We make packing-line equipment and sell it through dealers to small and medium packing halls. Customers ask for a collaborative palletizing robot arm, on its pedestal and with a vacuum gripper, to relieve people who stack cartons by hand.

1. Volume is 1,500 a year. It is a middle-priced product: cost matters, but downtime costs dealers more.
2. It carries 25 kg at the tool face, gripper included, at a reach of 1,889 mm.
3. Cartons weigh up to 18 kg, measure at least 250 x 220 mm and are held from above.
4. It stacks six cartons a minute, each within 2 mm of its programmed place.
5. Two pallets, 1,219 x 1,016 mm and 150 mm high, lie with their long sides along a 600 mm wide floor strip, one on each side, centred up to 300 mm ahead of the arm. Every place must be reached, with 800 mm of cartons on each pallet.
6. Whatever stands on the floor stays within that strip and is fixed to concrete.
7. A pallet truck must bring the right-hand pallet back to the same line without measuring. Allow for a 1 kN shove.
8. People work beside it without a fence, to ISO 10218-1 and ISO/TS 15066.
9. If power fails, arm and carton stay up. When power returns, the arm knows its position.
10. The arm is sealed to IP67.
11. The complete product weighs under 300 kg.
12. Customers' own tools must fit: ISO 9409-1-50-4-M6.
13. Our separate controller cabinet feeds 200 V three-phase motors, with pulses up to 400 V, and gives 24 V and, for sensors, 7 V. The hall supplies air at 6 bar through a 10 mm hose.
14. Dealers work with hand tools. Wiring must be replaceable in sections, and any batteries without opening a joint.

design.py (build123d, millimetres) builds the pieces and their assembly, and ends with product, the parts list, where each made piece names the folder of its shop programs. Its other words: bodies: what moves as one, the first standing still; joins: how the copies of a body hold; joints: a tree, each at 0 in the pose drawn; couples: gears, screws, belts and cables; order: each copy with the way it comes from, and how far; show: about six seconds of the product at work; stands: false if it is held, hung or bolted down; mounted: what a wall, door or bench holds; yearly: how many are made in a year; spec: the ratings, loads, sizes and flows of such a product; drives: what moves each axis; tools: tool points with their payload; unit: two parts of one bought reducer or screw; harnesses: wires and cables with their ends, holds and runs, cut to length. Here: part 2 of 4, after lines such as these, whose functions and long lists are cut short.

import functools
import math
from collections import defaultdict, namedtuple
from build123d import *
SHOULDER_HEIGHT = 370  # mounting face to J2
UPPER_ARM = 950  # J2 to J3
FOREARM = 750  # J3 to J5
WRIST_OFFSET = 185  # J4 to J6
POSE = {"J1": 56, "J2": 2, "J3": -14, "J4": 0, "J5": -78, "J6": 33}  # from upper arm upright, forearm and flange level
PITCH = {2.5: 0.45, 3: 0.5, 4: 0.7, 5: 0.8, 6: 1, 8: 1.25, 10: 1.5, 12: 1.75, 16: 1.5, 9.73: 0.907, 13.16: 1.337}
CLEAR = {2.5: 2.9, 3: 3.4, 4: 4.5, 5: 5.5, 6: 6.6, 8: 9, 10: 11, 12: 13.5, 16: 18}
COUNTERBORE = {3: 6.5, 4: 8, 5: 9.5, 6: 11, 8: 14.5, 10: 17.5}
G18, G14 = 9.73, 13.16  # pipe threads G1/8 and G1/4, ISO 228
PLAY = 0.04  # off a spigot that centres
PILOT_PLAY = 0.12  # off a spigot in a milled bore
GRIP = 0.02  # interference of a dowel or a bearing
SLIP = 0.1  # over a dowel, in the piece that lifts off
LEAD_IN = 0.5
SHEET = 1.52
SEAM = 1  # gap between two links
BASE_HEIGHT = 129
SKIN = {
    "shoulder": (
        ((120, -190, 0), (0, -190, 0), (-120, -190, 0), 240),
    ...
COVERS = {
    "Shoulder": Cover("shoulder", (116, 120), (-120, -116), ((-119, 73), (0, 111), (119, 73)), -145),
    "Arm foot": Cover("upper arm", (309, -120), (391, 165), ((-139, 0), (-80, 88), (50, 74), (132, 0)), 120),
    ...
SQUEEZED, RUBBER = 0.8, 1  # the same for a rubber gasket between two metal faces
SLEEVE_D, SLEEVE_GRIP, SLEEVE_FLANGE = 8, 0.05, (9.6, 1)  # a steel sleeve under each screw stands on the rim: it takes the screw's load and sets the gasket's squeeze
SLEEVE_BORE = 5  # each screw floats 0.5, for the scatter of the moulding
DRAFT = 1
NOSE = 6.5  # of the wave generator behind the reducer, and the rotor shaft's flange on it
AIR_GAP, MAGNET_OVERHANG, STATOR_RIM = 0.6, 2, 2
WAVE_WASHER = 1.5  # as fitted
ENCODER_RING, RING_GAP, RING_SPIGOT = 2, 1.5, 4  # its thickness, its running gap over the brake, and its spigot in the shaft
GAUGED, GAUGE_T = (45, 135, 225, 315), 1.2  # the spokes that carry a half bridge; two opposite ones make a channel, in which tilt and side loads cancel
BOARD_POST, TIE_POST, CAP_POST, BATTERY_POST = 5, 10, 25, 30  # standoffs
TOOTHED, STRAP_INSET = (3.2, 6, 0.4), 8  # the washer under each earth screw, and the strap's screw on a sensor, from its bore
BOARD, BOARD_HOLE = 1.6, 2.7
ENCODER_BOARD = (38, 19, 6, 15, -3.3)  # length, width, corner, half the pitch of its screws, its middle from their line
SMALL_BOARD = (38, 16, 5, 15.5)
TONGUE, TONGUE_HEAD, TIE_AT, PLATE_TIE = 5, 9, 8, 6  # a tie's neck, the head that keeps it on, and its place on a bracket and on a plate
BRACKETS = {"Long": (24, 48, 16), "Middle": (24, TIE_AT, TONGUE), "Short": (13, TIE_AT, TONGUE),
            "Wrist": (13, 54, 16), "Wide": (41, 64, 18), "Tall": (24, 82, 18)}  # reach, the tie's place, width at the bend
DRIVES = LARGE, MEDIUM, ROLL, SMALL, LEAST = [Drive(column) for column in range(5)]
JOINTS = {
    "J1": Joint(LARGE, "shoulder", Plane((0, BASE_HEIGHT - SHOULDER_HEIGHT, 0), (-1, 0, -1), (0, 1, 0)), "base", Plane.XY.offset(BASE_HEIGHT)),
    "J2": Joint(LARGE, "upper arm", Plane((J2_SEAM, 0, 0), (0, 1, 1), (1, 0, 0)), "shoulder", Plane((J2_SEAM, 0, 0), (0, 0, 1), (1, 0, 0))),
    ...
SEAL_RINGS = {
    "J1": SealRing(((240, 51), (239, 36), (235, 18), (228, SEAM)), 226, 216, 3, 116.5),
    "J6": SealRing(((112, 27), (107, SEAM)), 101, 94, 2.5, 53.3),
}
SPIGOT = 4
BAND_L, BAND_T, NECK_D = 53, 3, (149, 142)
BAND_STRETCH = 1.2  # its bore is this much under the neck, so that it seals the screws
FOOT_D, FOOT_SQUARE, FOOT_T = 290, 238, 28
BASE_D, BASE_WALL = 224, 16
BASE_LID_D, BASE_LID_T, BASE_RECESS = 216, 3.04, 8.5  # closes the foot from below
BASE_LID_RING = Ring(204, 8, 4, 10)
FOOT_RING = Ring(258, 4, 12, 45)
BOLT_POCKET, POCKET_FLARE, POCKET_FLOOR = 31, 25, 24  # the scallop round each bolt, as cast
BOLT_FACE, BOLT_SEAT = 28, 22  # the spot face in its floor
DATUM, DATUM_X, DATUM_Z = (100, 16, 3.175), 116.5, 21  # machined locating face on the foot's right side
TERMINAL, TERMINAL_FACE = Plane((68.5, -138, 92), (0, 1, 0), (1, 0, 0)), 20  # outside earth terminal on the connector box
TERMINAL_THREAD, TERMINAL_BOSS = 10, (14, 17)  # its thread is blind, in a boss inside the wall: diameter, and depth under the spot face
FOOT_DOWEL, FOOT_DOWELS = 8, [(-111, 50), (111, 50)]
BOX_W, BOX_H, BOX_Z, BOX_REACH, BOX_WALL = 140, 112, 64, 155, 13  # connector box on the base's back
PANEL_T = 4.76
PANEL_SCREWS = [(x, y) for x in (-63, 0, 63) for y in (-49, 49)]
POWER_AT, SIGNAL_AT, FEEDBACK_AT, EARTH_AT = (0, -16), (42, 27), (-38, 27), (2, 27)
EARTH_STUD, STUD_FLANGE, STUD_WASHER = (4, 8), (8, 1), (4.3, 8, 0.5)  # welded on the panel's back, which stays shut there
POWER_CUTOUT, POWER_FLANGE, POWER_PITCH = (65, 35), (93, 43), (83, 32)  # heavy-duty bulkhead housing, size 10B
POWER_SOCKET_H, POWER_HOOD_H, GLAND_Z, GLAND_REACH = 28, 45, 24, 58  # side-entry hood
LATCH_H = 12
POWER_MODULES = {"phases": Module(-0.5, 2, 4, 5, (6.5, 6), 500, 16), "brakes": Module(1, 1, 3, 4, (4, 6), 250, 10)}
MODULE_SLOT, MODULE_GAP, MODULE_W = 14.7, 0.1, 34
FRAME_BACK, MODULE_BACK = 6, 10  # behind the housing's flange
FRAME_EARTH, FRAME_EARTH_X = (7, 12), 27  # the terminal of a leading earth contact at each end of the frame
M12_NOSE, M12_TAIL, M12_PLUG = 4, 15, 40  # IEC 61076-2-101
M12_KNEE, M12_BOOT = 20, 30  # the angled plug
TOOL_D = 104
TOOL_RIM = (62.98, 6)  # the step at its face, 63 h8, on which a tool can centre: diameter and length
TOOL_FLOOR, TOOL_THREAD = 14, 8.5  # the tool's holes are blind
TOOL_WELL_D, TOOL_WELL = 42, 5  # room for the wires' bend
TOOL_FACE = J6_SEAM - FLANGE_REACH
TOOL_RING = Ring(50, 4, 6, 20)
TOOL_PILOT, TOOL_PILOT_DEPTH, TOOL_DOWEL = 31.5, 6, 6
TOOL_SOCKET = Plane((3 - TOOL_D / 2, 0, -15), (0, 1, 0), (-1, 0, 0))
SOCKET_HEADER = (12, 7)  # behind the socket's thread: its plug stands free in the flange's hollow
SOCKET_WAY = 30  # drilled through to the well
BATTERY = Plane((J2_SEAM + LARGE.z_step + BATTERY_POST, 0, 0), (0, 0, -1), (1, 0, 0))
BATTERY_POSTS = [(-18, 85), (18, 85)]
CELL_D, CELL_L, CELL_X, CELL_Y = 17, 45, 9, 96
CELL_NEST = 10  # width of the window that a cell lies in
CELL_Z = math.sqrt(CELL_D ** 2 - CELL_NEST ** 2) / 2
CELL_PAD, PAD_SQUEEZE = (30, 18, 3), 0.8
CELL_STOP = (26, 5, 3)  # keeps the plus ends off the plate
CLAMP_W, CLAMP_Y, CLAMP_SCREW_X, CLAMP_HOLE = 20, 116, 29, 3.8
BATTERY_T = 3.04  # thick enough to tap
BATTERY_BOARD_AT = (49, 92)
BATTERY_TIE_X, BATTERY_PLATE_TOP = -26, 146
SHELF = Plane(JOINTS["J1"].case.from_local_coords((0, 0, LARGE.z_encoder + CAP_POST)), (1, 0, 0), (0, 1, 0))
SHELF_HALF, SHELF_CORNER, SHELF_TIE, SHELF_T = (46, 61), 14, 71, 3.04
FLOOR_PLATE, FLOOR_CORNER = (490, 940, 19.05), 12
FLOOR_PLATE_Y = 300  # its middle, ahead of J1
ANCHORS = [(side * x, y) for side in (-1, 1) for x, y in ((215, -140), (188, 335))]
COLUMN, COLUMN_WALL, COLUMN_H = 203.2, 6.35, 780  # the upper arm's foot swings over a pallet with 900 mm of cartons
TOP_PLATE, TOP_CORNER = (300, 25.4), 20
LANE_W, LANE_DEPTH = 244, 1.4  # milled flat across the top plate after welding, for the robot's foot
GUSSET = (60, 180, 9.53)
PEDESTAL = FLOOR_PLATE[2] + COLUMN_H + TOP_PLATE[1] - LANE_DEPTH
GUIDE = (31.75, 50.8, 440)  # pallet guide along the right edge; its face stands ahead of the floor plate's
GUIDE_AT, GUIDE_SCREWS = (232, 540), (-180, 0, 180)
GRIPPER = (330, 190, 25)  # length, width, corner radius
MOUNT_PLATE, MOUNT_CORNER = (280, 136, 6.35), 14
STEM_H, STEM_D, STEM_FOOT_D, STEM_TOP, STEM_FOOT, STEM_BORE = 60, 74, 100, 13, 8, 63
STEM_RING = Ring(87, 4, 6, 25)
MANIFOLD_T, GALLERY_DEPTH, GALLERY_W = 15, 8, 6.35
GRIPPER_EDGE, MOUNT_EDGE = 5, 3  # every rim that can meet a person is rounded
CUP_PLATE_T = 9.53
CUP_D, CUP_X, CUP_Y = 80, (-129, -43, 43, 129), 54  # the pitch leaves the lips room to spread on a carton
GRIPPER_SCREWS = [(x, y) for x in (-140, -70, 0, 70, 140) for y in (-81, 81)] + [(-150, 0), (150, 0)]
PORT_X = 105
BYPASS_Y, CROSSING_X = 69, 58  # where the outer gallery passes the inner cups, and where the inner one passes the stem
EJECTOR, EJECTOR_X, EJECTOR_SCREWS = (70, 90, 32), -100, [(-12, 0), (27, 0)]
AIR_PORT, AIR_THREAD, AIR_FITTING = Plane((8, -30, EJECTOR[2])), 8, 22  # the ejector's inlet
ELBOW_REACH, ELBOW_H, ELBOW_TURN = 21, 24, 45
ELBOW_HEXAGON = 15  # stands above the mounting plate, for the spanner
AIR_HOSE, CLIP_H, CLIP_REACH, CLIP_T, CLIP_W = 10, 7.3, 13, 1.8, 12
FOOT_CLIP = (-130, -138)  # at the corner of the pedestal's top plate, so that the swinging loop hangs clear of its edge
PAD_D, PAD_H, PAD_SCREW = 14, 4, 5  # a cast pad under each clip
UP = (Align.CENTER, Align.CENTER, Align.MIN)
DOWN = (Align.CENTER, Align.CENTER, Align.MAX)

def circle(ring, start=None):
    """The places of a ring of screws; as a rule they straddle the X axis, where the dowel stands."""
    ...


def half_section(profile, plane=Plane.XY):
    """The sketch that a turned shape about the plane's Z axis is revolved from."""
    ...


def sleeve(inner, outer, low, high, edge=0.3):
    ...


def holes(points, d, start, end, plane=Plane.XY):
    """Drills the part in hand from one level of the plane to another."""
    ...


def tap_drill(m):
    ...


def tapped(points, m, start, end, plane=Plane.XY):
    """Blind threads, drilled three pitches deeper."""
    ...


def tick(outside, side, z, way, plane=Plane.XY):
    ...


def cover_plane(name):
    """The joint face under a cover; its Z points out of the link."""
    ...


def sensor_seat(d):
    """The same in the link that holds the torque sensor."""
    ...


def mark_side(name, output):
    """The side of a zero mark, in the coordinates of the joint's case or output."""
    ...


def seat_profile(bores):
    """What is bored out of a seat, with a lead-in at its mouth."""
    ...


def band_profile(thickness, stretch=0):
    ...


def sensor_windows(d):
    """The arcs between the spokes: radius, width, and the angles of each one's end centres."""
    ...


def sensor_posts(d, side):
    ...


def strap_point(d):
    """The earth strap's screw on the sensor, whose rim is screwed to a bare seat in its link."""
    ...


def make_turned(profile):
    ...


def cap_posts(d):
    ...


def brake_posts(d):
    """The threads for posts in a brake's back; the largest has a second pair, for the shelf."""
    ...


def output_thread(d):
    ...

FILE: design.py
def make_rotor(d):
    low, length, outside = d.z_stack - MAGNET_OVERHANG, d.stack + 2 * MAGNET_OVERHANG, d.gap_d - 2 * AIR_GAP
    with BuildPart() as rotor:
        revolve(half_section(sleeve(d.rotor_bore, outside, low, low + length, 0.5)), Axis.Z)
        with Locations((0, 0, low)), PolarLocations(outside / 2, d.slots + 2):
            Box(4, 0.5, length, align=UP, mode=Mode.SUBTRACT)  # between the magnets
    return rotor.part


def make_bearing_ring(d, outer):
    bore, outside, width = d.bearing
    race, low, high, middle = (bore + outside) / 2 + (0.05 if outer else -0.05), d.z_bearing, d.z_bearing + width, d.z_bearing + width / 2
    seat = outside if outer else bore
    return make_turned([(seat, low, 0.3), (race, low), (race, middle - width / 4), (race + width / 2, middle), (race, middle + width / 4), (race, high), (seat, high, 0.3)])


def make_wave_washer(d):
    return make_turned(sleeve(d.bearing[1] - 5.5, d.bearing[1] - 0.6, d.z_brake - WAVE_WASHER, d.z_brake + 0.3, 0.2))


def reader_posts(d, side):
    half = SMALL_BOARD[3] if d.mast and side > 0 else ENCODER_BOARD[3]
    return [(side * d.reader_x, -half), (side * d.reader_x, half)]


def earth_point(d):
    """The drive's own earth screw, on the brake's body; the brake's screws and the case screws carry it on to housing and link."""
    return (d.encoder_d[1] + d.brake_d) / 4 + 1, 0


def earth_points(d):
    return [earth_point(d), *(user.strap_at for user in DRIVES if user.back == d.back and user.strap_at)]


def brake_disc(d, gap=0.0):
    hub, disc = d.tail_d + 5 + 2 * gap, d.brake_ring.pcd - 2 * d.brake_ring.m + 2 * gap
    return [(hub, d.z_brake), (hub, d.z_brake + 2 - gap), (disc, d.z_brake + 2 - gap), (disc, d.z_brake + 5 + gap), (hub, d.z_brake + 5 + gap), (hub, d.z_encoder - 8 + gap),
            (d.tail_d + 1, d.z_encoder - 8 + gap)]


def make_brake_body(d):
    with BuildPart() as brake:
        revolve(half_section([*brake_disc(d, 0.2), (d.tail_d + 1, d.z_encoder), (d.brake_d, d.z_encoder, 0.5), (d.brake_d, d.z_brake, 0.5)]), Axis.Z)
        holes(circle(d.brake_ring), CLEAR[d.brake_ring.m], d.z_brake, d.z_encoder)
        holes(circle(d.brake_ring), COUNTERBORE[d.brake_ring.m], d.z_brake_heads, d.z_encoder)
        holes(reader_posts(d, 1) + reader_posts(d, -1), 2.5, d.z_encoder - 7.5, d.z_encoder)
        holes(brake_posts(d) + earth_points(d), 3, d.z_encoder - 7.5, d.z_encoder)
    return brake.part


def make_brake_disc(d):
    with BuildPart() as disc:
        revolve(half_section([(0, d.z_brake), *brake_disc(d)[:-1], (0, d.z_encoder - 8)]), Axis.Z)
        with BuildSketch(Plane.XY.offset(d.z_brake)):
            Circle(d.tail_d / 2)
            Rectangle(d.flats, d.tail_d + 1, mode=Mode.INTERSECT)
        extrude(amount=d.brake_t, mode=Mode.SUBTRACT)
    return disc.part


def make_encoder_ring(d):
    """Its steel carrier is centred in the rotor shaft, and bonded there while a bridge gauge holds it by its top. The gauge stands on the brake's back, as the reader does."""
    (bore, outside), spigot, low, top = d.encoder_d, d.tail_bore - PLAY, d.z_tail - RING_SPIGOT, d.z_ring + ENCODER_RING
    return make_turned([(bore, low), (spigot, low, LEAD_IN), (spigot, d.z_ring), (outside, d.z_ring), (outside, top, 0.3), (bore, top, 0.3)])


def make_lip_seal(shaft, outside, width):
    jacket, lip = outside + 0.3, shaft - 1
    return make_turned([(shaft + 2, 0), (jacket, 0), (jacket, width, 0.5), (outside - 3, width), (outside - 3, 1.5), (shaft + 4, 1.5), (shaft + 2, width - 1), (lip, width - 1.5),
                        (lip, width - 2.5)])


def gauge_seat(d, spoke):
    """The middle of the window's round end beside a spoke, on the sensor's face; the spoke's flank lies toward -Y."""
    radius, _, ((margin, _), *_) = sensor_windows(d)
    return Rot(0, 0, spoke + margin) * Pos(radius, 0, -d.sink)


def make_strain_gauge(d):
    """Two grids on the spoke's flank, each side of its waist and half way through the disc, under potting that leads their wires to the face."""
    width = sensor_windows(d)[1]
    with BuildPart() as gauge:
        with BuildSketch():
            Circle(width / 2)
            with Locations((0, -width / 2)):
                Rectangle(width, 2 * GAUGE_T, mode=Mode.INTERSECT)
        extrude(amount=d.sensor_t / 2 + 2)
    return gauge.part


# ---- Seal rings, forearm band, tool flange
def seal_ring_profile(name):
    ring = SEAL_RINGS[name]
    top, low, (_, seat, width) = ring.outline[0][1], ring.outline[-1][1], JOINTS[name].drive.seal
    return [(seat, low, LEAD_IN), (*ring.outline[-1], LEAD_IN), *ring.outline[-2::-1], (ring.spigot_d - PILOT_PLAY, top), (ring.spigot_d - PILOT_PLAY, top + SPIGOT, LEAD_IN),
            (ring.bore_d, top + SPIGOT, LEAD_IN), (ring.bore_d, low + width + 0.5), (seat, low + width + 0.5)]


def make_seal_ring(name):
    ((_, top), *_, (outside, low)), *_, dowel, dowel_x = SEAL_RINGS[name]
    with BuildPart() as ring:
        revolve(half_section(seal_ring_profile(name)), Axis.Z)
        holes([(dowel_x, 0)], dowel - GRIP, top, top - dowel - 1)
        tick(outside, mark_side(name, False), low, 1)
    return ring.part


def make_forearm_band():
    return make_turned(band_profile(BAND_T, BAND_STRETCH))


def tool_flange_profile():
    d, floor, (rim, length) = LEAST, TOOL_FACE + TOOL_FLOOR, TOOL_RIM
    return [(0, TOOL_FACE + TOOL_PILOT_DEPTH), (TOOL_PILOT, TOOL_FACE + TOOL_PILOT_DEPTH), (TOOL_PILOT, TOOL_FACE, LEAD_IN), (rim, TOOL_FACE, LEAD_IN),
            (rim, TOOL_FACE + length), (TOOL_D, TOOL_FACE + length, 3), (TOOL_D, 0, LEAD_IN),
            (d.sensor_d, 0, LEAD_IN), (d.sensor_d, -d.sink), (d.window_d, -d.sink), (d.window_d, floor), (TOOL_WELL_D, floor, LEAD_IN),
            (TOOL_WELL_D, floor - TOOL_WELL), (0, floor - TOOL_WELL)]


def make_tool_flange():
    d = LEAST
    with BuildPart() as flange:
        revolve(half_section(tool_flange_profile()), Axis.Z)
        holes(circle(d.link_ring), CLEAR[d.link_ring.m], -d.sink, TOOL_FACE)
        holes(circle(d.link_ring), COUNTERBORE[d.link_ring.m], d.z_link_web, TOOL_FACE)
        holes([(d.link_ring.pcd / 2, 0)], d.dowel + SLIP, -d.sink, -d.sink - d.dowel - 1)
        tapped(circle(TOOL_RING), TOOL_RING.m, TOOL_FACE, TOOL_FACE + TOOL_THREAD)
        holes([(TOOL_RING.pcd / 2, 0)], TOOL_DOWEL + PLAY / 4, TOOL_FACE, TOOL_FACE + TOOL_DOWEL + 1)  # H7, for an h8 dowel
        tick(TOOL_D, mark_side("J6", True), 0, -1)
        holes([(0, 0)], 22, 0, 5, TOOL_SOCKET)
        holes([(0, 0)], 16, 0, -M12_TAIL - 3, TOOL_SOCKET)
        holes([(0, 0)], tap_drill(16), 0, -SOCKET_WAY, Plane(TOOL_SOCKET.origin, (0, 0, 1), TOOL_SOCKET.z_dir))
    return flange.part


# ---- Base
PANEL = Plane((0, -BOX_REACH, BOX_Z), (1, 0, 0), (0, -1, 0))


def bolt_pocket():
    """A scallop about its bolt; it flares outward, along X."""
    flare = math.radians(POCKET_FLARE)
    apex = BOLT_POCKET / 2 / math.sin(flare)
    half = (apex + BOLT_POCKET) * math.tan(flare)
    with BuildSketch() as pocket:
        Polygon((-apex, 0), (BOLT_POCKET, -half), (BOLT_POCKET, half), align=None)
        fillet(vertices().sort_by(Axis.X)[0], BOLT_POCKET / 2)
    return pocket.sketch


def base_outside(stock=0.0):
    """The base before it is cored: a flared skirt on a square foot, with the connector box behind."""
    lean, scallop = math.tan(math.radians(DRAFT)), bolt_pocket()
    with BuildPart() as base:
        with BuildSketch(Plane.XZ):
            with BuildLine():
                waist, toe = (BASE_D / 2 + 0.5, 98), (FOOT_D / 2 - 0.5, FOOT_T)
                Polyline(waist, (BASE_D / 2 - stock * lean, BASE_HEIGHT + stock), (0, BASE_HEIGHT + stock), (0, -stock), (FOOT_D / 2 + stock * lean, -stock), toe)
                ThreePointArc(toe, (121, 58), waist)
            make_face()
        revolve(axis=Axis.Z)
        with BuildSketch(Plane.XY.offset(-5)):
            Rectangle(FOOT_SQUARE, FOOT_SQUARE)
        extrude(amount=BASE_HEIGHT + 10, taper=DRAFT, mode=Mode.INTERSECT)
        with BuildSketch(Plane.XY.offset(POCKET_FLOOR)):
            with PolarLocations(FOOT_RING.pcd / 2, FOOT_RING.count, 45):
                add(scallop)
        extrude(amount=BASE_HEIGHT, taper=-DRAFT, mode=Mode.SUBTRACT)
        with BuildSketch(Plane((0, -BOX_REACH - 2.5 - stock, -stock))):
            Rectangle(BOX_W + 4, BOX_REACH, align=(Align.CENTER, Align.MIN))
        extrude(amount=BOX_Z + BOX_H / 2 + stock, taper=DRAFT)
    return base.part


def base_room():
    floor, inside = BASE_HEIGHT + LARGE.z_link_web, BASE_D - 2 * BASE_WALL
    with BuildPart() as room:
        with Locations((0, 0, floor)):
            Cylinder(inside / 2, floor + 30, align=DOWN)
        with BuildSketch(PANEL.offset(25)):
            RectangleRounded(BOX_W - 2 * BOX_WALL, BOX_H - 2 * BOX_WALL, 10)
        extrude(amount=-BOX_REACH)
        holes([(0, 0)], BASE_D, floor, BASE_HEIGHT)  # the inner flange runs on over the box
        with BuildSketch(TERMINAL.offset(-TERMINAL_BOSS[1])):
            Circle(TERMINAL_BOSS[0] / 2)
        extrude(amount=TERMINAL_BOSS[1], taper=-2 * DRAFT, mode=Mode.SUBTRACT)
    return room.part


def make_base():
    outside, room, joint = base_outside(), base_room(), JOINTS["J1"].output
    with BuildPart() as base:
        add(outside)
        with Locations(PANEL):
            Box(2 * BOX_W, 2 * BOX_H, 20, align=UP, mode=Mode.SUBTRACT)
        add(room, mode=Mode.SUBTRACT)
        revolve(half_section(seat_profile(sensor_seat(LARGE)), joint), Axis.Z, mode=Mode.SUBTRACT)
        holes(circle(LARGE.link_ring), LARGE.link_ring.m, -LARGE.sink, LARGE.z_link_web, joint)
        holes([(LARGE.link_ring.pcd / 2, 0)], LARGE.dowel + SLIP, -LARGE.sink, -LARGE.sink - LARGE.dowel - 1, joint)
        tick(BASE_D, mark_side("J1", True), 0, -1, joint)
        holes(circle(FOOT_RING), CLEAR[FOOT_RING.m], 0, FOOT_T)
        holes(circle(FOOT_RING), BOLT_FACE, BOLT_SEAT, FOOT_T)
        with BuildSketch(Plane.YZ.offset(DATUM_X)), Locations((0, DATUM_Z)):
            RectangleRounded(*DATUM)
        extrude(amount=3, mode=Mode.SUBTRACT)
        holes([(0, 0)], TERMINAL_FACE, 0, 3, TERMINAL)
        tapped([(0, 0)], 6, 0, -TERMINAL_THREAD, TERMINAL)
        holes(FOOT_DOWELS, FOOT_DOWEL + SLIP, 0, FOOT_DOWEL + 1)
        tapped(PANEL_SCREWS, 4, 0, -9, PANEL)
        holes([(0, 0)], BASE_LID_D + 1, 0, BASE_RECESS)
        tapped(circle(BASE_LID_RING), BASE_LID_RING.m, BASE_RECESS, BASE_RECESS + 7.5)
    return base.part


def make_base_lid():
    with BuildPart() as lid:
        Cylinder(BASE_LID_D / 2, BASE_LID_T, align=UP)
        holes(circle(BASE_LID_RING), CLEAR[BASE_LID_RING.m], 0, BASE_LID_T)
    return lid.part


def make_base_gasket():
    with BuildPart() as gasket:
        Cylinder(BASE_LID_D / 2, RUBBER, align=UP)
        holes([(0, 0)], BASE_D - 2 * BASE_WALL, 0, RUBBER)
        holes(circle(BASE_LID_RING), CLEAR[BASE_LID_RING.m], 0, RUBBER)
    return gasket.part


def power_screws():
    return [(POWER_AT[0] + i * POWER_PITCH[0] / 2, POWER_AT[1] + k * POWER_PITCH[1] / 2) for i in (-1, 1) for k in (-1, 1)]


def make_connector_panel():
    with BuildPart() as panel:
        with BuildSketch():
            RectangleRounded(BOX_W, BOX_H, 6)
            with Locations(POWER_AT):
                RectangleRounded(*POWER_CUTOUT, 2, mode=Mode.SUBTRACT)
        extrude(amount=PANEL_T)
        holes(PANEL_SCREWS, CLEAR[4], 0, PANEL_T)
        holes(power_screws(), 4, 0, PANEL_T)
        holes([SIGNAL_AT, FEEDBACK_AT], 16.2, 0, PANEL_T)
    return panel.part


def make_earth_stud():
    (m, length), (flange, t) = EARTH_STUD, STUD_FLANGE
    return make_turned([(0, 0), (flange, 0), (flange, t), (m, t), (m, t + length, LEAD_IN), (0, t + length)])


def make_panel_gasket():
    with BuildPart() as gasket:
        with BuildSketch():
            RectangleRounded(BOX_W, BOX_H, 6)
            RectangleRounded(BOX_W - 2 * BOX_WALL, BOX_H - 2 * BOX_WALL, 10, mode=Mode.SUBTRACT)
        extrude(amount=RUBBER)
        holes(PANEL_SCREWS, CLEAR[4], 0, RUBBER)
    return gasket.part


def module_pins(module):
    """A module's contacts, column by column."""
    return [place.position + Vector(module.middle * MODULE_SLOT, 0) for place in GridLocations(*module.pitch, module.columns, module.rows).local_locations]


def make_power_socket():
    with BuildPart() as socket:
        for length, width, low, high in ((*POWER_FLANGE, 0, 4), (73, POWER_FLANGE[1], 4, POWER_SOCKET_H), (POWER_CUTOUT[0] - 1, POWER_CUTOUT[1] - 1, -FRAME_BACK, 0)):
            with BuildSketch(Plane.XY.offset(low)):
                RectangleRounded(length, width, 4)
            extrude(amount=high - low)
        with BuildSketch(Plane.XY.offset(-MODULE_BACK)):
            for module in POWER_MODULES.values():
                with Locations((module.middle * MODULE_SLOT, 0)):
                    RectangleRounded(module.slots * MODULE_SLOT - MODULE_GAP, MODULE_W, 1)
            with GridLocations(2 * FRAME_EARTH_X, 0, 2, 1):
                Rectangle(*FRAME_EARTH)
        extrude(amount=MODULE_BACK - FRAME_BACK)
        with Locations((0, 0, POWER_SOCKET_H)):
            Box(60, 30, 12, align=DOWN, mode=Mode.SUBTRACT)
        with GridLocations(*POWER_PITCH, 2, 2):
            Hole(CLEAR[4] / 2)
        side, catch = POWER_FLANGE[1] / 2, POWER_SOCKET_H + LATCH_H + 0.05
        with BuildSketch(Plane.YZ):  # two spring latches
            Polygon((side, 0), (side + 1.6, 0), (side + 1.6, catch + 3), (side + 1, catch + 3), (side, catch), (side + 0.8, catch), (side + 0.8, 4), (side, 4), align=None)
            mirror(about=Plane.YZ)
        extrude(amount=20, both=True)
    return socket.part


def make_power_plug():
    with BuildPart() as plug:
        with BuildSketch():
            RectangleRounded(73, POWER_FLANGE[1], 8)
        extrude(amount=POWER_HOOD_H, taper=5)
        Box(59.9, 29.9, 11, align=DOWN)
        Box(40, POWER_FLANGE[1] + 1.2, LATCH_H, align=UP)  # ledges for the latches
        gland = Plane((0, 0, GLAND_Z), z_dir=(-1, 0, 0))
        with BuildSketch(gland):
            RegularPolygon(16, 6)
        extrude(amount=GLAND_REACH - 8)
        with Locations(gland):
            Cylinder(12, GLAND_REACH, align=UP)
    return plug.part


def make_m12_socket():
    return make_turned([(0, -M12_TAIL), (16, -M12_TAIL, 0.8), (16, 0), (20, 0), (20, M12_NOSE, 0.8), (12, M12_NOSE), (12, M12_NOSE - 9), (0, M12_NOSE - 9)])


def make_tool_socket():
    shell = make_m12_socket()
    with BuildPart() as socket:
        add(shell)
        with Locations((0, 0, -M12_TAIL)):
            Cylinder(SOCKET_HEADER[0] / 2, SOCKET_HEADER[1], align=DOWN)
    return socket.part


def make_m12_plug():
    return make_turned([(0, -8), (12, -8, 0.5), (12, 0), (15, 0), (15, 12, 0.5), (13, 12), (13, 28), (8, M12_PLUG), (0, M12_PLUG)])


def make_angled_m12_plug():
    with BuildPart() as plug:
        revolve(half_section([(0, -8), (12, -8, 0.5), (12, 0), (15, 0), (15, 12, 0.5), (13, 12), (13, M12_KNEE + 7, 1), (0, M12_KNEE + 7)]), Axis.Z)
        with Locations(Plane((0, 0, M12_KNEE), z_dir=(-1, 0, 0))):
            Cone(5.5, 4.5, M12_BOOT, align=UP)
    return plug.part


# ---- Backup cells
def battery_outline():
    x, y, top = BATTERY_TIE_X, BATTERY_PLATE_TOP + PLATE_TIE + 3, BATTERY_PLATE_TOP
    tongue = [(TONGUE / 2, top), (TONGUE / 2, y), (TONGUE_HEAD / 2, y), (TONGUE_HEAD / 2, y + 3)]
    return [(-36, 76), (-12, 81), (12, 81), (38, 73), (48, 66), (57, 66), (57, 114), (36, 114), (36, top),
            *[(x + u, v) for u, v in tongue], *[(x - u, v) for u, v in reversed(tongue)], (-36, top)]


def battery_board_posts():
    return [(BATTERY_BOARD_AT[0], BATTERY_BOARD_AT[1] + side * SMALL_BOARD[3]) for side in (-1, 1)]


CLAMP_SCREWS = [(-CLAMP_SCREW_X, CLAMP_Y), (CLAMP_SCREW_X, CLAMP_Y)]
PERFORATIONS = [(x, y) for x in (-29, 29) for y in (88, 98, 134)] + [(x, 88) for x in (-7, 7)]


def make_battery_plate():
    with BuildPart() as plate:
        with BuildSketch():
            Polygon(*battery_outline(), align=None)
            with Locations((0, CELL_Y + CELL_L + 0.1)), GridLocations(2 * CELL_X, 0, 2, 1):
                Rectangle(CELL_NEST, CELL_L + 3, align=(Align.CENTER, Align.MAX), mode=Mode.SUBTRACT)
        extrude(amount=BATTERY_T)
        holes(BATTERY_POSTS + PERFORATIONS, CLEAR[4], 0, BATTERY_T)
        holes(CLAMP_SCREWS, 3, 0, BATTERY_T)
        holes(battery_board_posts(), 2.5, 0, BATTERY_T)
    return plate.part


def clamp_line():
    """The middle of the cell clamp's sheet: a hat over both cells and their foam pad."""
    side, top, end = CELL_X + CELL_D / 2 + 0.3 + SHEET / 2, CELL_Z + CELL_D / 2 + CELL_PAD[2] - PAD_SQUEEZE + SHEET / 2, CLAMP_SCREW_X + 5
    return [(-end, SHEET / 2), (-side, SHEET / 2), (-side, top), (side, top), (side, SHEET / 2), (end, SHEET / 2)]


def make_cell_clamp():
    with BuildPart() as clamp:
        with BuildSketch(Plane.XZ):
            with BuildLine():
                FilletPolyline(*clamp_line(), radius=1.5 * SHEET)
            trace(line_width=SHEET)
        extrude(amount=CLAMP_W / 2, both=True)
        holes([(-CLAMP_SCREW_X, 0), (CLAMP_SCREW_X, 0)], CLAMP_HOLE, 0, SHEET)
    return clamp.part


def make_cell_pad():
    with BuildPart() as pad:
        Box(*CELL_PAD, align=UP)
    return pad.part


def make_cell_stop():
    with BuildPart() as stop:
        Box(*CELL_STOP, align=(Align.CENTER, Align.MAX, Align.MIN))
    return stop.part


def make_cell():
    return make_turned([(0, 0), (CELL_D, 0, 0.8), (CELL_D, CELL_L, 0.8), (0, CELL_L)])


# ---- Pedestal
def make_floor_plate():
    width, length, t = FLOOR_PLATE
    with BuildPart() as plate:
        with BuildSketch(Plane((0, FLOOR_PLATE_Y, 0))):
            RectangleRounded(width, length, FLOOR_CORNER)
        extrude(amount=t)
        holes(ANCHORS + [(0, 0)], CLEAR[16], 0, t)
        holes([(GUIDE_AT[0], GUIDE_AT[1] + y) for y in GUIDE_SCREWS], 8, 0, t)
    return plate.part


def make_column():
    with BuildPart() as column:
        with BuildSketch():
            RectangleRounded(COLUMN, COLUMN, 2 * COLUMN_WALL)
            RectangleRounded(COLUMN - 2 * COLUMN_WALL, COLUMN - 2 * COLUMN_WALL, COLUMN_WALL, mode=Mode.SUBTRACT)
        extrude(amount=COLUMN_H)
    return column.part


def gusset_outline():
    return [(12, 0), (GUSSET[0], 0), (GUSSET[0], 20), (20, GUSSET[1]), (0, GUSSET[1]), (0, 12)]


def make_gusset():
    with BuildPart() as gusset:
        with BuildSketch():
            Polygon(*gusset_outline(), align=None)
        extrude(amount=GUSSET[2])
    return gusset.part


def make_top_plate():
    side, t = TOP_PLATE
    with BuildPart() as plate:
        with BuildSketch():
            RectangleRounded(side, side, TOP_CORNER)
        extrude(amount=t)
        with Locations((0, 0, t)):
            Box(LANE_W, side, LANE_DEPTH, align=DOWN, mode=Mode.SUBTRACT)
        holes(circle(FOOT_RING), FOOT_RING.m, 0, t)
        holes(FOOT_DOWELS, FOOT_DOWEL - GRIP, 0, t)
        holes([FOOT_CLIP], PAD_SCREW, 0, t)
    return plate.part


def make_pallet_guide():
    width, height, length = GUIDE
    with BuildPart() as guide:
        Box(width, length, height, align=UP)
        holes([(0, y) for y in GUIDE_SCREWS], CLEAR[8], 0, height)
    return guide.part


# ---- Gripper
def stem_profile():
    return [(STEM_BORE, -STEM_H, LEAD_IN), (STEM_FOOT_D, -STEM_H, LEAD_IN), (STEM_FOOT_D, STEM_FOOT - STEM_H, LEAD_IN), (STEM_D, STEM_FOOT - STEM_H), (STEM_D, 0, LEAD_IN),
            (TOOL_PILOT - PLAY, 0), (TOOL_PILOT - PLAY, SPIGOT, LEAD_IN), (20, SPIGOT), (20, -STEM_TOP), (STEM_BORE, -STEM_TOP)]

def make_gripper_stem():
    with BuildPart() as stem:
        revolve(half_section(stem_profile()), Axis.Z)
        holes(circle(TOOL_RING), CLEAR[TOOL_RING.m], 0, -STEM_TOP)
        holes([(TOOL_RING.pcd / 2, 0)], TOOL_DOWEL - GRIP, 0, -STEM_TOP)
        holes(circle(STEM_RING), CLEAR[STEM_RING.m], -STEM_H, STEM_FOOT - STEM_H)
    return stem.part


PORTS = [(PORT_X, -CUP_Y), (PORT_X, CUP_Y)]
CUPS = [(x, y) for x in CUP_X for y in (-CUP_Y, CUP_Y)]
# Two vacuum circuits, each centred on the flange: the four inner cups, and the four outer ones, which stay off for a small carton
GALLERIES = ((PORTS[0], (-CROSSING_X, -CUP_Y), (-CROSSING_X, CUP_Y), (CUP_X[2], CUP_Y)),
             (PORTS[1], (CUP_X[3], CUP_Y), (CUP_X[3], -BYPASS_Y), (CUP_X[0], -BYPASS_Y), (CUP_X[0], CUP_Y)))
EJECTOR_HOLES = [(EJECTOR_X + x, y) for x, y in EJECTOR_SCREWS]


def make_mounting_plate():
    length, width, t = MOUNT_PLATE
    with BuildPart() as plate:
        with BuildSketch():
            RectangleRounded(length, width, MOUNT_CORNER)
        extrude(amount=t)
        fillet(edges().group_by(Axis.Z)[-1], MOUNT_EDGE)
        holes(circle(STEM_RING), CLEAR[STEM_RING.m], 0, t)
        holes(EJECTOR_HOLES, CLEAR[5], 0, t)
        holes(PORTS, 18, 0, t)
        holes([(0, 0)], STEM_BORE, 0, t)
    return plate.part


def galleries():
    with BuildSketch() as slots:
        for path in GALLERIES:
            for start, end in zip(path, path[1:]):
                SlotCenterPoint((Vector(start) + Vector(end)) / 2, end, GALLERY_W)
    return slots.sketch


def make_manifold():
    slots = galleries()
    with BuildPart() as manifold:
        with BuildSketch():
            RectangleRounded(*GRIPPER)
        extrude(amount=MANIFOLD_T)
        fillet(edges().group_by(Axis.Z)[-1], GRIPPER_EDGE)
        extrude(slots, amount=GALLERY_DEPTH, mode=Mode.SUBTRACT)
        holes(GRIPPER_SCREWS, CLEAR[6], 0, MANIFOLD_T)
        holes(circle(STEM_RING), STEM_RING.m, 0, MANIFOLD_T)
        holes(EJECTOR_HOLES, 5, 0, MANIFOLD_T)
        holes(PORTS, G18, 0, MANIFOLD_T)
        holes([(0, 0)], STEM_BORE, 0, MANIFOLD_T)  # for the driver that screws the stem to the tool flange
    return manifold.part


def make_manifold_gasket():
    with BuildPart() as gasket:
        with BuildSketch():
            RectangleRounded(*GRIPPER)
        extrude(amount=RUBBER)
        holes(CUPS, GALLERY_W, 0, RUBBER)
        holes(GRIPPER_SCREWS, CLEAR[6], 0, RUBBER)
        holes([(0, 0)], STEM_BORE, 0, RUBBER)
    return gasket.part


def make_cup_plate():
    with BuildPart() as plate:
        with BuildSketch():
            RectangleRounded(*GRIPPER)
        extrude(amount=CUP_PLATE_T)
        fillet(edges().group_by(Axis.Z)[0], GRIPPER_EDGE)
        holes(GRIPPER_SCREWS, 6, 0, CUP_PLATE_T)
        holes(CUPS, G14, 0, CUP_PLATE_T)
        holes([(0, 0)], STEM_BORE, 0, CUP_PLATE_T)
    return plate.part


def make_cup_fitting():
    with BuildPart() as fitting:
        with BuildSketch():
            RegularPolygon(8.5, 6, major_radius=False)
        extrude(amount=-6)
        Cylinder(G14 / 2, 9, align=UP)
        Cylinder(6, 15, align=DOWN)
        Hole(3)
    return fitting.part


def make_suction_cup():
    return make_turned([(12, -6), (22, -6), (22, -14), (CUP_D - 5, -24), (CUP_D - 5, -27), (48, -35), (CUP_D, -48), (CUP_D, -49), (CUP_D - 5, -49), (41, -35), (CUP_D - 12, -25.5),
                        (18, -16), (12, -16)])


def make_push_in_elbow():
    with BuildPart() as elbow:
        with BuildSketch():
            RegularPolygon(6.5, 6, major_radius=False)
        extrude(amount=ELBOW_HEXAGON)
        Cylinder(G18 / 2, 6, align=DOWN)
        Cylinder(6.4, ELBOW_H + 6.4, align=UP)
        with Locations(Plane((0, 0, ELBOW_H), z_dir=(1, 0, 0))):
            Cylinder(6, ELBOW_REACH, align=UP)
            Cylinder(2.1, ELBOW_REACH, align=UP, mode=Mode.SUBTRACT)
        holes([(0, 0)], 4.6, -6, ELBOW_H + 3)
    return elbow.part


def make_ejector():
    length, width, height = EJECTOR
    with BuildPart() as ejector:
        Box(length, width, height, align=UP)
        fillet(ejector.edges().filter_by(Axis.Z), 4)
        with Locations(Plane((-length / 2, 0, height / 2), (0, 1, 0), (-1, 0, 0))), GridLocations(22, 0, 4, 1):
            Cylinder(8, 28, align=UP)  # silencers
        holes(EJECTOR_SCREWS, CLEAR[5], 0, height)
        holes([(0, 0)], G14, 0, -AIR_THREAD - 2, AIR_PORT)
    return ejector.part


def make_air_fitting():
    with BuildPart() as fitting:
        with BuildSketch():
            RegularPolygon(8.5, 6, major_radius=False)
        extrude(amount=9)
        Cylinder(G14 / 2, AIR_THREAD, align=DOWN)
        Cylinder(8, AIR_FITTING, align=UP)
        Hole(3.5)
    return fitting.part


def make_hose_clip():
    """Its screw stands on the origin."""
    with BuildPart() as clip:
        with BuildSketch(Plane.XZ):
            with Locations((-CLIP_REACH, 0)):
                Rectangle(CLIP_REACH + 6, CLIP_T, align=Align.MIN)
            with Locations((-CLIP_REACH, CLIP_H)):
                Circle(CLIP_H)
                Circle(AIR_HOSE / 2, mode=Mode.SUBTRACT)
        extrude(amount=CLIP_W / 2, both=True)
        holes([(0, 0)], 5.3, 0, CLIP_T)
    return clip.part


# ---- Standard parts
CAP_HEAD = {2.5: (4.5, 2), 3: (5.5, 2.5), 4: (7, 3), 5: (8.5, 4), 6: (10, 5), 8: (13, 6), 10: (16, 8), 12: (18, 10)}  # ISO 4762: head, key
WASHER_M6 = (6.4, 18, 1.6)  # ISO 7093
STANDOFF = {2.5: (5, 6), 3: (5.5, 6), 4: (7, 8)}  # across flats, stud


def make_screw(m, length):
    head, key = CAP_HEAD[m]
    with BuildPart() as screw:
        revolve(half_section([(0, -length), (m, -length, 0.12 * m), (m, 0), (head, 0), (head, m, 0.1 * m), (0, m)]), Axis.Z)
        with BuildSketch(Plane.XY.offset(m)):
            RegularPolygon(key / 2, 6, major_radius=False)
        extrude(amount=-0.55 * m, mode=Mode.SUBTRACT)
    return screw.part


def make_tapping_screw():
    return make_turned([(0, -9.5), (0.5, -9.5), (2.2, -7.7), (2.2, 0), (4.2, 0), (4.2, 1.8, 0.7), (0, 1.8)])


def make_dowel(d):
    edge = min(d / 10, 0.4)
    return make_turned([(0, 0), (d, 0, edge), (d, 2 * d, edge), (0, 2 * d)])


def standoff_depth(m, length):
    return min(2.5 * m, length - 0.5)


def make_standoff(m, length):
    flats, stud = STANDOFF[m]
    with BuildPart() as standoff:
        with BuildSketch():
            RegularPolygon(flats / 2, 6, major_radius=False)
        extrude(amount=length)
        Cylinder(m / 2, stud, align=DOWN)
        holes([(0, 0)], m, length, length - standoff_depth(m, length))
    return standoff.part


def make_nut(m, flats, height):
    with BuildPart() as nut:
        with BuildSketch():
            RegularPolygon(flats / 2, 6, major_radius=False)
            Circle(m / 2, mode=Mode.SUBTRACT)
        extrude(amount=height)
    return nut.part


def make_washer(bore, outside, t):
    return make_turned(sleeve(bore, outside, 0, t, 0.1))


def make_anchor_bolt():
    with BuildPart() as bolt:
        Cylinder(8, FLOOR_PLATE[2], align=DOWN)
        Cylinder(15, 3, align=UP)
        with BuildSketch():
            RegularPolygon(12, 6, major_radius=False)
        extrude(amount=14)
    return bolt.part


# ---- Where each link stands
FRAME = {"base": Pos(0, 0, PEDESTAL)}
FRAME["shoulder"] = FRAME["base"] * Pos(0, 0, SHOULDER_HEIGHT) * Rot(0, 0, POSE["J1"]) * Rot(90, 0, 0)
FRAME["upper arm"] = FRAME["shoulder"] * Rot(POSE["J2"], 0, 0)
FRAME["elbow"] = FRAME["upper arm"] * Pos(0, UPPER_ARM, 0) * Rot(POSE["J3"] - 90, 0, 0)
FRAME["forearm"] = FRAME["elbow"] * Rot(0, POSE["J4"], 0)
FRAME["wrist"] = FRAME["forearm"] * Pos(0, FOREARM, 0) * Rot(POSE["J5"], 0, 0)
FRAME["flange"] = FRAME["wrist"] * Pos(WRIST_OFFSET, 0, 0) * Rot(0, POSE["J6"], 0)
CASE = {name: FRAME[j.case_link] * j.case.location for name, j in JOINTS.items()}
OUTPUT = {name: FRAME[j.output_link] * j.output.location for name, j in JOINTS.items()}
LID = {name: FRAME[cover.link] * cover_plane(name).location for name, cover in COVERS.items()}
FLOOR, FLIP = Location(), Rot(180, 0, 0)
PANEL_FACE = FRAME["base"] * PANEL.location * Pos(0, 0, SQUEEZED + PANEL_T)
PANEL_EARTH = PANEL_FACE * Pos(*EARTH_AT, -PANEL_T) * FLIP
CELL_TRAY = FRAME["upper arm"] * BATTERY.location * Pos(0, 0, BATTERY_T)
SHELF_TOP = FRAME["shoulder"] * SHELF.location * Pos(0, 0, SHELF_T)
TOOL = OUTPUT["J6"] * Pos(0, 0, TOOL_FACE)
TOOL_PORT = OUTPUT["J6"] * TOOL_SOCKET.location
DECK = TOOL * Pos(0, 0, -STEM_H)  # top of the gripper's mounting plate
AIR_INLET = DECK * Pos(EJECTOR_X, 0) * AIR_PORT.location
X, Y, Z = Vector(1, 0, 0), Vector(0, 1, 0), Vector(0, 0, 1)


def spot(frame, *point):
    return (frame * Pos(*point)).position


def way(frame, direction):
    return spot(frame, direction) - frame.position


# ---- Parts list
PIECES, PLACES, BODIES, JOINS, ORDER = {}, defaultdict(list), defaultdict(list), [], []
WHITE, GREEN, BLACK = "#f1f1ee paint", "#5cc230 paint", "#17181a paint"
BLACK_ANODISED = "#17181a anodised aluminium"


def made(name, material, finish, **more):
    PIECES[name] = {"folder": name.lower().replace(" ", "_"), "material": material, "finish": finish, **more}


def bought(name, what, material, finish, grams, **more):
    PIECES[name] = {"bought": what, "material": material, "finish": finish, "grams": grams, **more}


def threads(points, m, start, end, male=False, pitch=None):
    return [{"male": male, "d": m, "pitch": pitch or PITCH[m], "from": [x, y, start], "to": [x, y, end]} for x, y in points]


CENTRE = [(0, 0)]
made("Base", "ductile iron", BLACK)
made("Base lid", "mild steel S235", "zinc steel")
made("Base gasket", "rubber NBR", "black rubber")
for link in SKIN:
    made(link.capitalize(), "aluminium A356", WHITE)  # solution treated and aged to T6
for name in COVERS:
    made(f"{name} cover", "PC-ABS", "#f1f1ee plastic")
    made(f"{name} gasket", "foam", "grey foam")  # closed-cell EPDM
for name in SEAL_RINGS:
    made(f"{name} seal ring", "aluminium 6061-T6", GREEN)
for d in DRIVES:
    reducer = f"strain wave reducer, sealed hollow high-torque unit {d.size} with crossed roller bearing, {d.ratio} to 1, bore {d.bore_d}"
    motor = f"frameless servo motor {d.stator_d} x {d.stack}, bore {d.rotor_bore}, {d.motor_nm} N m, 200 V {d.amps} A"
    bearing = "thin section bearing {} x {} x {}, radial".format(*d.bearing)
    brake = f"spring-applied hollow brake {d.brake_nm} N m, 24 V, {d.brake_d} x {d.brake_t}"
    ring_grams = round((d.bearing[1] ** 2 - d.bearing[0] ** 2) * d.bearing[2] / 480)
    made(f"Torque sensor {d.size}", "alloy steel 42CrMo4", "steel")
    made(f"Motor housing {d.size}", "aluminium A356", "aluminium")
    made(f"Rotor shaft {d.size}", "steel C45", "steel")
    made(f"Guide tube {d.size}", "aluminium 6061-T6", "aluminium")
    made(f"Motor cap {d.back}", "PC-ABS V0", "black plastic")
    bought(f"Reducer case {d.size}", reducer, "alloy steel", "grey steel", d.reducer_grams[0])
    bought(f"Reducer output {d.size}", reducer, "bearing steel", "bright steel", d.reducer_grams[1], threads=threads(circle(d.hub_ring), d.hub_ring.m, d.z_output, output_thread(d)))
    bought(f"Wave generator {d.size}", reducer, "alloy steel", "bright steel", d.reducer_grams[2], threads=threads(circle(d.nose_ring), d.nose_ring.m, d.z_nose, d.z_back + 0.3))
    bought(f"Strain gauge {d.size}", f"foil strain gauge, half bridge 1000 ohm, potted, with leads, for a {sensor_windows(d)[1]:g} mm window", "polyimide", "#c98a2b plastic", 0.1)
    bought(f"Stator {d.size}", motor, "laminated silicon steel", "steel", d.motor_grams[0])
    bought(f"Windings {d.size}", motor, "copper, potted", "copper", d.motor_grams[1])
    bought(f"Rotor {d.size}", motor, "steel ring with neodymium magnets", "nickel", d.motor_grams[2])
    bought(f"Bearing outer ring {d.back}", bearing, "bearing steel", "bright steel", ring_grams)
    bought(f"Bearing inner ring {d.back}", bearing, "bearing steel", "bright steel", ring_grams)
    bought(f"Wave washer {d.back}", f"wave washer for bearing preload, {d.bearing[1]} outside", "spring steel", "blackened steel", round(d.bearing[1] / 20), flexible=True)
    bought(f"Brake body {d.back}", brake, "steel", "zinc steel", d.brake_grams[0],
           threads=threads(reader_posts(d, 1) + reader_posts(d, -1), 2.5, d.z_encoder, d.z_encoder - 7.5) + threads(brake_posts(d) + earth_points(d), 3, d.z_encoder, d.z_encoder - 7.5))
    bought(f"Brake disc {d.back}", brake, "steel with friction lining", "grey steel", d.brake_grams[1])
    bought(f"Encoder ring {d.back}", f"two-track nonius magnet ring {d.encoder_d[0]} x {d.encoder_d[1]}, {d.pole_pairs} and {d.pole_pairs - 1} pole pairs, on a steel carrier",
           "ferrite on steel", "dark grey plastic", round((d.encoder_d[1] ** 2 - d.encoder_d[0] ** 2) / 50))
for shaft, outside, width in [d.seal for d in DRIVES]:
    bought(f"Lip seal {shaft}", f"low-friction shaft seal {shaft} x {outside} x {width}", "rubber NBR", "black rubber", round(shaft * width / 25))
made("Forearm band", "TPE", "#5cc230 rubber")
made("Tool flange", "steel C45", "blackened steel")
for name in ("Tie plate", *(f"{kind} tie bracket" for kind in BRACKETS), "Plug shelf", "Battery plate", "Cell clamp"):
    made(name, "galvanised steel DX51D", "zinc steel")
for name in ("Encoder board", "Torque board", "Battery board", "Light board"):
    made(name, "FR4", "green")
made("Light guide", "acrylic", "#ffd9a0 plastic")
made("Cell pad", "foam", "black foam")
made("Cell stop", "rubber NBR", "black rubber")
made("Connector panel", "mild steel S235", BLACK)
made("Panel gasket", "rubber NBR", "black rubber")
for name in ("Floor plate", "Column", "Gusset", "Top plate"):
    made(name, "mild steel S235", BLACK)
made("Pallet guide", "aluminium 6061-T6", "aluminium")
made("Gripper stem", "aluminium 6061-T6", BLACK_ANODISED)
made("Mounting plate", "aluminium 6061-T6", "#77756e anodised aluminium")
made("Manifold", "aluminium 6061-T6", BLACK_ANODISED)
made("Manifold gasket", "rubber NBR", "black rubber")
made("Cup plate", "aluminium 6061-T6", BLACK_ANODISED)
bought("Backup cell", "lithium cell CR17450, 3 V, with leads", "steel", "#14503a plastic", 23)
POWER_SET = ("heavy-duty modular connector set 10B, bulkhead housing and latching hood, three-slot hinged frames with two earth contacts; "
             "motor phases on a 20-pin double crimp module (type Han EEE), {phases.volts} V {phases.amps} A; "
             "brake lines on a 12-pin crimp module (type Han DD), {brakes.volts} V {brakes.amps} A").format(**POWER_MODULES)
bought("Power socket", POWER_SET, "aluminium", "dark grey paint", 150)
bought("Power plug", POWER_SET, "aluminium", "dark grey paint", 210)
for name, pins, form in (("Signal", 12, "angled"), ("Feedback", 17, "angled, screened"), ("Tool", 5, "straight")):
    bought(f"{name} socket", f"circular connector M12 A, {pins} pins, panel, front mount", "brass, nickel plated", "nickel", 21,
           threads=threads(CENTRE, 16, 0, -M12_TAIL, male=True) + threads(CENTRE, 12, M12_NOSE, M12_NOSE - 9, pitch=1))
    bought(f"{name} plug", f"moulded cable plug M12 A, {pins} pins, {form}", "TPU", "black plastic", 18, threads=threads(CENTRE, 12, 0, -8, male=True, pitch=1))
bought("Socket nut", "panel nut M16 x 1.5", "brass, nickel plated", "nickel", 3, threads=threads(CENTRE, 16, 0, 3))
# An anchor's grams count what stands above the floor; with its length in the concrete it weighs about 280
bought("Anchor bolt", "concrete screw anchor 16 x 150, flanged head", "steel", "zinc steel", 88, hosted=True)
# About the cups' rims the inner circuit alone holds a 20 kg carton against a tilt of 40 N m, the outer alone 45, and both 109; on its brake alone J1 asks 28 N m
CUP = f"bellows suction cup {CUP_D} mm, 1.5 folds, silicone, 170 N, on a G1/4 male nipple"
bought("Cup fitting", CUP, "brass", "nickel", 25, threads=threads(CENTRE, G14, 0, 9, male=True))
bought("Suction cup", CUP, "silicone rubber", "#1f5a3a rubber", 19)
bought("Push-in elbow", "extended push-in elbow G1/8, 6 mm tube, swivelling, 10 bar", "brass", "nickel", 22, threads=threads(CENTRE, G18, 0, -6, male=True))
# One open cup spoils its circuit's vacuum, and GRIPPED is high only while every circuit in use holds 0.6 bar. The blow-off valves feed the cups' side, and so release the carton
bought("Ejector", "two-channel vacuum ejector unit with IO-Link and silencers; each channel has a normally open suction valve, a non-return valve, and on the cups' side of that "
       "a blow-off valve and a vacuum sensor; 24 V 6 W", "PBT", "black plastic", 380,
       threads=[{"male": False, "d": G14, "pitch": PITCH[G14], "from": AIR_PORT.origin, "to": AIR_PORT.offset(-AIR_THREAD - 2).origin}])
bought("Air fitting", "straight rotary push-in fitting G1/4, 10 mm tube, 10 bar", "brass", "nickel", 24, threads=threads(CENTRE, G14, 0, -AIR_THREAD, male=True))
bought("Hose clip", "rubber-lined hose clamp DIN 3016-1 for a 10 mm hose, band 12 wide, M5 foot", "zinc steel", "black rubber", 6.5)
bought("Cover sleeve", f"flanged compression limiter for M4, {SLEEVE_BORE} x {SLEEVE_D}, stainless", "stainless steel", "steel", 1.4)
bought("Toothed washer", "serrated lock washer DIN 6798 A 3.2", "spring steel", "zinc steel", 0.06)
bought("Toothed washer M4", "serrated lock washer DIN 6798 A 4.3", "spring steel", "zinc steel", 0.14)
bought("Earth stud", "capacitor-discharge weld stud M4 x 8 with a large flange, for earthing", "mild steel", "copper", 1.1,
       threads=threads(CENTRE, EARTH_STUD[0], STUD_FLANGE[1], STUD_FLANGE[1] + EARTH_STUD[1], male=True))
for name in ("Plate tape", "Bracket tape"):
    bought(name, "self-adhesive polyester cloth anti-chafe tape 6 x 0.5, cut from the roll", "fabric", "black fabric", 0.1)
PIECES["Nut M4"] = {"bought": "ISO4032 M4"}
PIECES["Washer M12"] = {"bought": "ISO7089 M12"}
PIECES["Washer M6"] = {"bought": "large washer ISO 7093 M6", "material": "steel", "finish": "zinc steel", "grams": 3}
PIECES["Tapping screw"] = {"bought": "TAPPING 2.2x9.5"}


# ---- Copies, and the order that they go together in
def put(name, body, frame, points=CENTRE, z=0, turn=FLOOR):
    """Places a copy of a piece at each point of a frame, and gives their names."""
    first = len(PLACES[name]) + 1
    PLACES[name] += [frame * Pos(x, y, z) * turn for x, y in points]
    names = [f"{name}-{first + k}" for k in range(len(points))]
    BODIES[body] += names
    return names


def step(names, frame=FLOOR, side=Z, travel=60):
    return {"put": names, "from": way(frame, side), "travel": travel}


def swung_in(straight, move):
    """A step whose pieces come from the side before they go straight in."""
    return {"put": straight["put"], "path": [straight["from"] * straight["travel"], move]}


def aside(name, first, *steps):
    """A group that is built on the bench."""
    ORDER.append({"group": name, "steps": [{"put": first}, *steps]})
    return [f"@{name}"]


def join(names, base, how):
    JOINS.extend([name, base[0], how] for name in names)
    return names


# Socket screws are class 12.9. In the aluminium links they have two diameters of thread and are tightened to 1.5, 3.5, 7, 12 and 30 N m (M3 to M8); the foot's M12 to 100.
# They go in with threadlocker, which also seals the threads that pass through a wall; the earth screws go in dry, so none passes a wall, and those inside have toothed washers.
# Those of the plastic covers and caps have a nylon locking patch instead, and take 1.5 and 0.15 N m: 73 MPa under a cover's sleeve, 15 on a cap.
# Flange sealant closes the faces under each torque sensor
def screw_in(m, length, body, frame, points, z, side=Z, travel=350):
    """A step that drives cap screws, with their heads on level z and toward that side."""
    PIECES[f"Screw M{m}x{length}"] = {"bought": f"ISO4762 M{m}x{length}"}
    return step(put(f"Screw M{m}x{length}", body, frame, points, z, FLOOR if side == Z else FLIP), frame, side, travel)


def screw_ring(ring, body, frame, z, side=Z):
    return screw_in(ring.m, ring.length, body, frame, circle(ring), z, side)


def stand_off(m, length, body, frame, points, z, side=Z):
    name, stud = f"Standoff M{m}x{length}", STANDOFF[m][1]
    bought(name, f"male-female hexagon standoff M{m} x {length} + {stud}, brass", "brass", "brass", round(m * length / 14, 1),
           threads=threads(CENTRE, m, 0, -stud, male=True) + threads(CENTRE, m, length, length - standoff_depth(m, length)))
    return step(put(name, body, frame, points, z, FLOOR if side == Z else FLIP), frame, side, 350)


def dowel_in(size, into, body, frame, points, z, side=Z):
    """A step that presses dowels in, half their length standing out of the face on level z."""
    PIECES[f"Dowel {size}"] = {"bought": f"ISO2338 {size}x{2 * size}"}
    return step(join(put(f"Dowel {size}", body, frame, points, z - size), into, "press"), frame, side, 20)


def earth_screw(body, frame, at, z, side=Z, travel=120):
    """Two steps: a toothed washer, and the screw that presses a ring terminal on it."""
    return [step(put("Toothed washer", body, frame, [at], z, FLOOR if side == Z else FLIP), frame, side, travel),
            screw_in(3, 6, body, frame, [at], z + side.Z * TOOTHED[2], side, travel)]


def tongue_of(kind, bracket):
    """Where the wear tape lies on a tie bracket."""
    reach, tie, _ = BRACKETS[kind]
    return bracket * Plane((0, reach, tie + 6), Z, Y).location


def build_pedestal():
    floor, top = FLOOR_PLATE[2], FLOOR_PLATE[2] + COLUMN_H
    plate = put("Floor plate", "base", FLOOR)
    column = join(put("Column", "base", FLOOR, z=floor), plate, "weld")
    gussets = [put("Gusset", "base", Rot(0, 0, turn), [(COLUMN / 2, GUSSET[2] / 2)], floor, Rot(90, 0, 0))[0] for turn in (0, 90, 180, 270)]
    lid = join(put("Top plate", "base", FLOOR, z=top), column, "weld")
    ORDER.extend([
        {"put": plate}, step(column), step(join(join(gussets, plate, "weld"), column, "weld"), travel=COLUMN_H), step(lid),
        dowel_in(FOOT_DOWEL, lid, "base", FLOOR, FOOT_DOWELS, PEDESTAL),
        step(put("Anchor bolt", "base", FLOOR, ANCHORS, floor)),
        step(put("Pallet guide", "base", FLOOR, [GUIDE_AT], floor)),
        screw_in(8, 65, "base", Pos(*GUIDE_AT), [(0, y) for y in GUIDE_SCREWS], floor + GUIDE[1])])


FITTED = {name: {} for name in JOINTS}  # for each joint, the copies that its drive and its wiring name


def fit(name, body, frame, *kinds):
    d = JOINTS[name].drive
    for kind in kinds:
        drawn = next(other for other in DRIVES if other.size == (d.size if f"{kind} {d.size}" in PIECES else d.back))
        FITTED[name][kind] = put(f"{kind} {drawn.size}", body, frame, z=d.z_brake - drawn.z_brake)
    return FITTED[name]


def build_drive(name):
    """One joint's cartridge: reducer, motor, brake and encoder."""
    d, link, case, fast = JOINTS[name].drive, JOINTS[name].case_link, CASE[name], f"{name} rotor"
    fit(name, JOINTS[name].output_link, OUTPUT[name], "Reducer output")
    fit(name, fast, case, "Wave generator", "Rotor shaft", "Rotor", "Bearing inner ring", "Brake disc", "Encoder ring")
    got = fit(name, link, case, "Reducer case", "Motor housing", "Stator", "Windings", "Wave washer", "Bearing outer ring", "Brake body")
    got["Encoder board"] = put("Encoder board", link, case, [(-d.reader_x, 0)], d.z_encoder + BOARD_POST, Rot(0, 0, 90))
    if d.mast:
        mast = case * Pos(d.reader_x, 0, d.z_encoder + TIE_POST) * Rot(0, 0, 90)
        tongue = tongue_of(d.mast, mast)
        got["Tie plate"], got["Plate tape"] = put(f"{d.mast} tie bracket", link, mast), put("Bracket tape", link, tongue)
    else:
        tongue = case * Pos(d.reader_x + PLATE_TIE + 5.6, 0, d.z_encoder + TIE_POST + SHEET)
        got["Tie plate"], got["Plate tape"] = put("Tie plate", link, case, [(d.reader_x, 0)], d.z_encoder + TIE_POST), put("Plate tape", link, tongue)
    washer, earth = earth_screw(link, case, earth_point(d), d.z_encoder)
    posts = stand_off(3, CAP_POST, link, case, brake_posts(d) if name == "J1" else cap_posts(d), d.z_encoder)
    got["Earth screw"], got["Cap posts"] = earth["put"], posts["put"]
    stator = aside(f"{name} stator", got["Motor housing"],
                   dowel_in(d.dowel, got["Motor housing"], link, case, [(d.case_ring.pcd / 2, 0)], d.z_web),
                   step(join(got["Stator"], got["Motor housing"], "glue") + got["Windings"], case, -Z, 110))
    return aside(f"{name} drive", got["Reducer case"] + got["Reducer output"] + got["Wave generator"],
                 step(got["Rotor shaft"], case),
                 screw_ring(d.nose_ring, fast, case, d.z_nose + NOSE),
                 step(join(got["Rotor"], got["Rotor shaft"], "glue"), case, Z, 90),
                 step(stator, case, Z, 140),
                 step(join(got["Bearing inner ring"], got["Rotor shaft"], "press") + got["Bearing outer ring"], case),
                 screw_ring(d.bench_ring, link, case, d.z_flange - d.flange_t, -Z),
                 step(got["Wave washer"], case),
                 step(got["Brake body"] + got["Brake disc"], case),
                 screw_ring(d.brake_ring, link, case, d.z_brake_heads),
                 step(join(got["Encoder ring"], got["Rotor shaft"], "glue"), case),
                 washer, earth,
                 stand_off(2.5, BOARD_POST, link, case, reader_posts(d, -1), d.z_encoder),
                 stand_off(2.5, TIE_POST, link, case, reader_posts(d, 1), d.z_encoder),
                 posts,
                 step(got["Encoder board"] + got["Tie plate"], case),
                 step(join(got["Plate tape"], got["Tie plate"], "glue"), tongue),
                 screw_in(2.5, 5, link, case, reader_posts(d, -1), d.z_encoder + BOARD_POST + BOARD),
                 screw_in(2.5, 5, link, case, reader_posts(d, 1), d.z_encoder + TIE_POST + SHEET))


def from_cover(name, steps):
    """Steps at the back of a drive that is in its link; J4's is reached from the side."""
    return [swung_in(straight, way(FRAME["elbow"], (-160, 0, 0))) for straight in steps] if name == "J4" else steps


def bond_joint(name):
    """The two ends of the earth strap, which comes through the joint with the trunk."""
    d, case_link, _, output_link, _ = JOINTS[name]
    front = earth_screw(output_link, OUTPUT[name], strap_point(d), -d.sink, -Z)
    back = earth_screw(case_link, CASE[name], d.strap_at, d.z_encoder, travel=40)
    FITTED[name].update({"front strap": front[-1]["put"], "back strap": back[-1]["put"]})
    return front + from_cover(name, back)


def house_drive(name):
    """The cartridge goes into its link by the mouth."""
    d, link, case = JOINTS[name].drive, JOINTS[name].case_link, CASE[name]
    seal = put(f"Lip seal {d.seal[0]}", link, case, z=SEAM + 0.5)
    if name in SEAL_RINGS:
        ring = join(put(f"{name} seal ring", link, case), CASTING[link], "glue")
        ((_, top), *_), *_, dowel, dowel_x = SEAL_RINGS[name]
        seal = aside(f"{name} ring", ring, dowel_in(dowel, ring, link, case, [(dowel_x, 0)], top), step(join(seal, ring, "press"), case, -Z))
    else:
        join(seal, CASTING[link], "press")
    return [step(build_drive(name), case, -Z, 220), screw_ring(d.case_ring, link, case, d.z_flange - d.flange_t, -Z), step(seal, case, -Z)]


def build_sensor(name):
    d, link, output = JOINTS[name].drive, JOINTS[name].output_link, OUTPUT[name]
    got = fit(name, link, output, "Torque sensor", "Guide tube")
    got["Strain gauge"] = [put(f"Strain gauge {d.size}", link, output * gauge_seat(d, spoke))[0] for spoke in GAUGED]
    return aside(f"{name} sensor", got["Torque sensor"],
                 dowel_in(d.dowel, got["Torque sensor"], link, output, [(d.link_ring.pcd / 2, 0)], -d.sink, -Z),
                 step(join(got["Guide tube"], got["Torque sensor"], "glue"), output),
                 step(join(got["Strain gauge"], got["Torque sensor"], "glue"), output, -Z))


def close_hub(name):
    """The sensor's hub is screwed to the reducer; its board and tie bracket then cover the screws."""
    d, link, output, got = JOINTS[name].drive, JOINTS[name].output_link, OUTPUT[name], FITTED[name]
    got["Torque board"] = put("Torque board", link, output, [(0, d.amplifier_y)], -d.sink - BOARD_POST, FLIP)
    foot = output * Pos(0, -d.amplifier_y, -d.sink) * Rot(0, 180, 0)
    got["Tie bracket"], tongue = put(f"{d.bracket} tie bracket", link, foot), tongue_of(d.bracket, foot)
    got["Bracket tape"] = put("Bracket tape", link, tongue)
    bracket = aside(f"{name} bracket", got["Tie bracket"], step(join(got["Bracket tape"], got["Tie bracket"], "glue"), tongue))
    steps = [screw_ring(d.hub_ring, link, output, d.z_hub_heads, -Z),
             stand_off(2.5, BOARD_POST, link, output, sensor_posts(d, 1), -d.sink, -Z),
             step(bracket, output, -Z, 350), step(got["Torque board"], output, -Z, 350),
             screw_in(2.5, 5, link, output, sensor_posts(d, 1), -d.sink - BOARD_POST - BOARD, -Z),
             screw_in(2.5, 5, link, output, sensor_posts(d, -1), -d.sink - SHEET, -Z)]
    got["Bracket screws"] = steps[-1]["put"]
    return steps


def hang_link(name, carrier):
    """The sensor is screwed into its link on the bench, and the two go onto the reducer together."""
    d, link, output = JOINTS[name].drive, JOINTS[name].output_link, OUTPUT[name]
    ready = aside(f"{link} end", carrier, step(build_sensor(name), output), screw_ring(d.link_ring, link, output, d.z_rim_heads))
    return [step(ready, output, -Z, 220), *close_hub(name)]
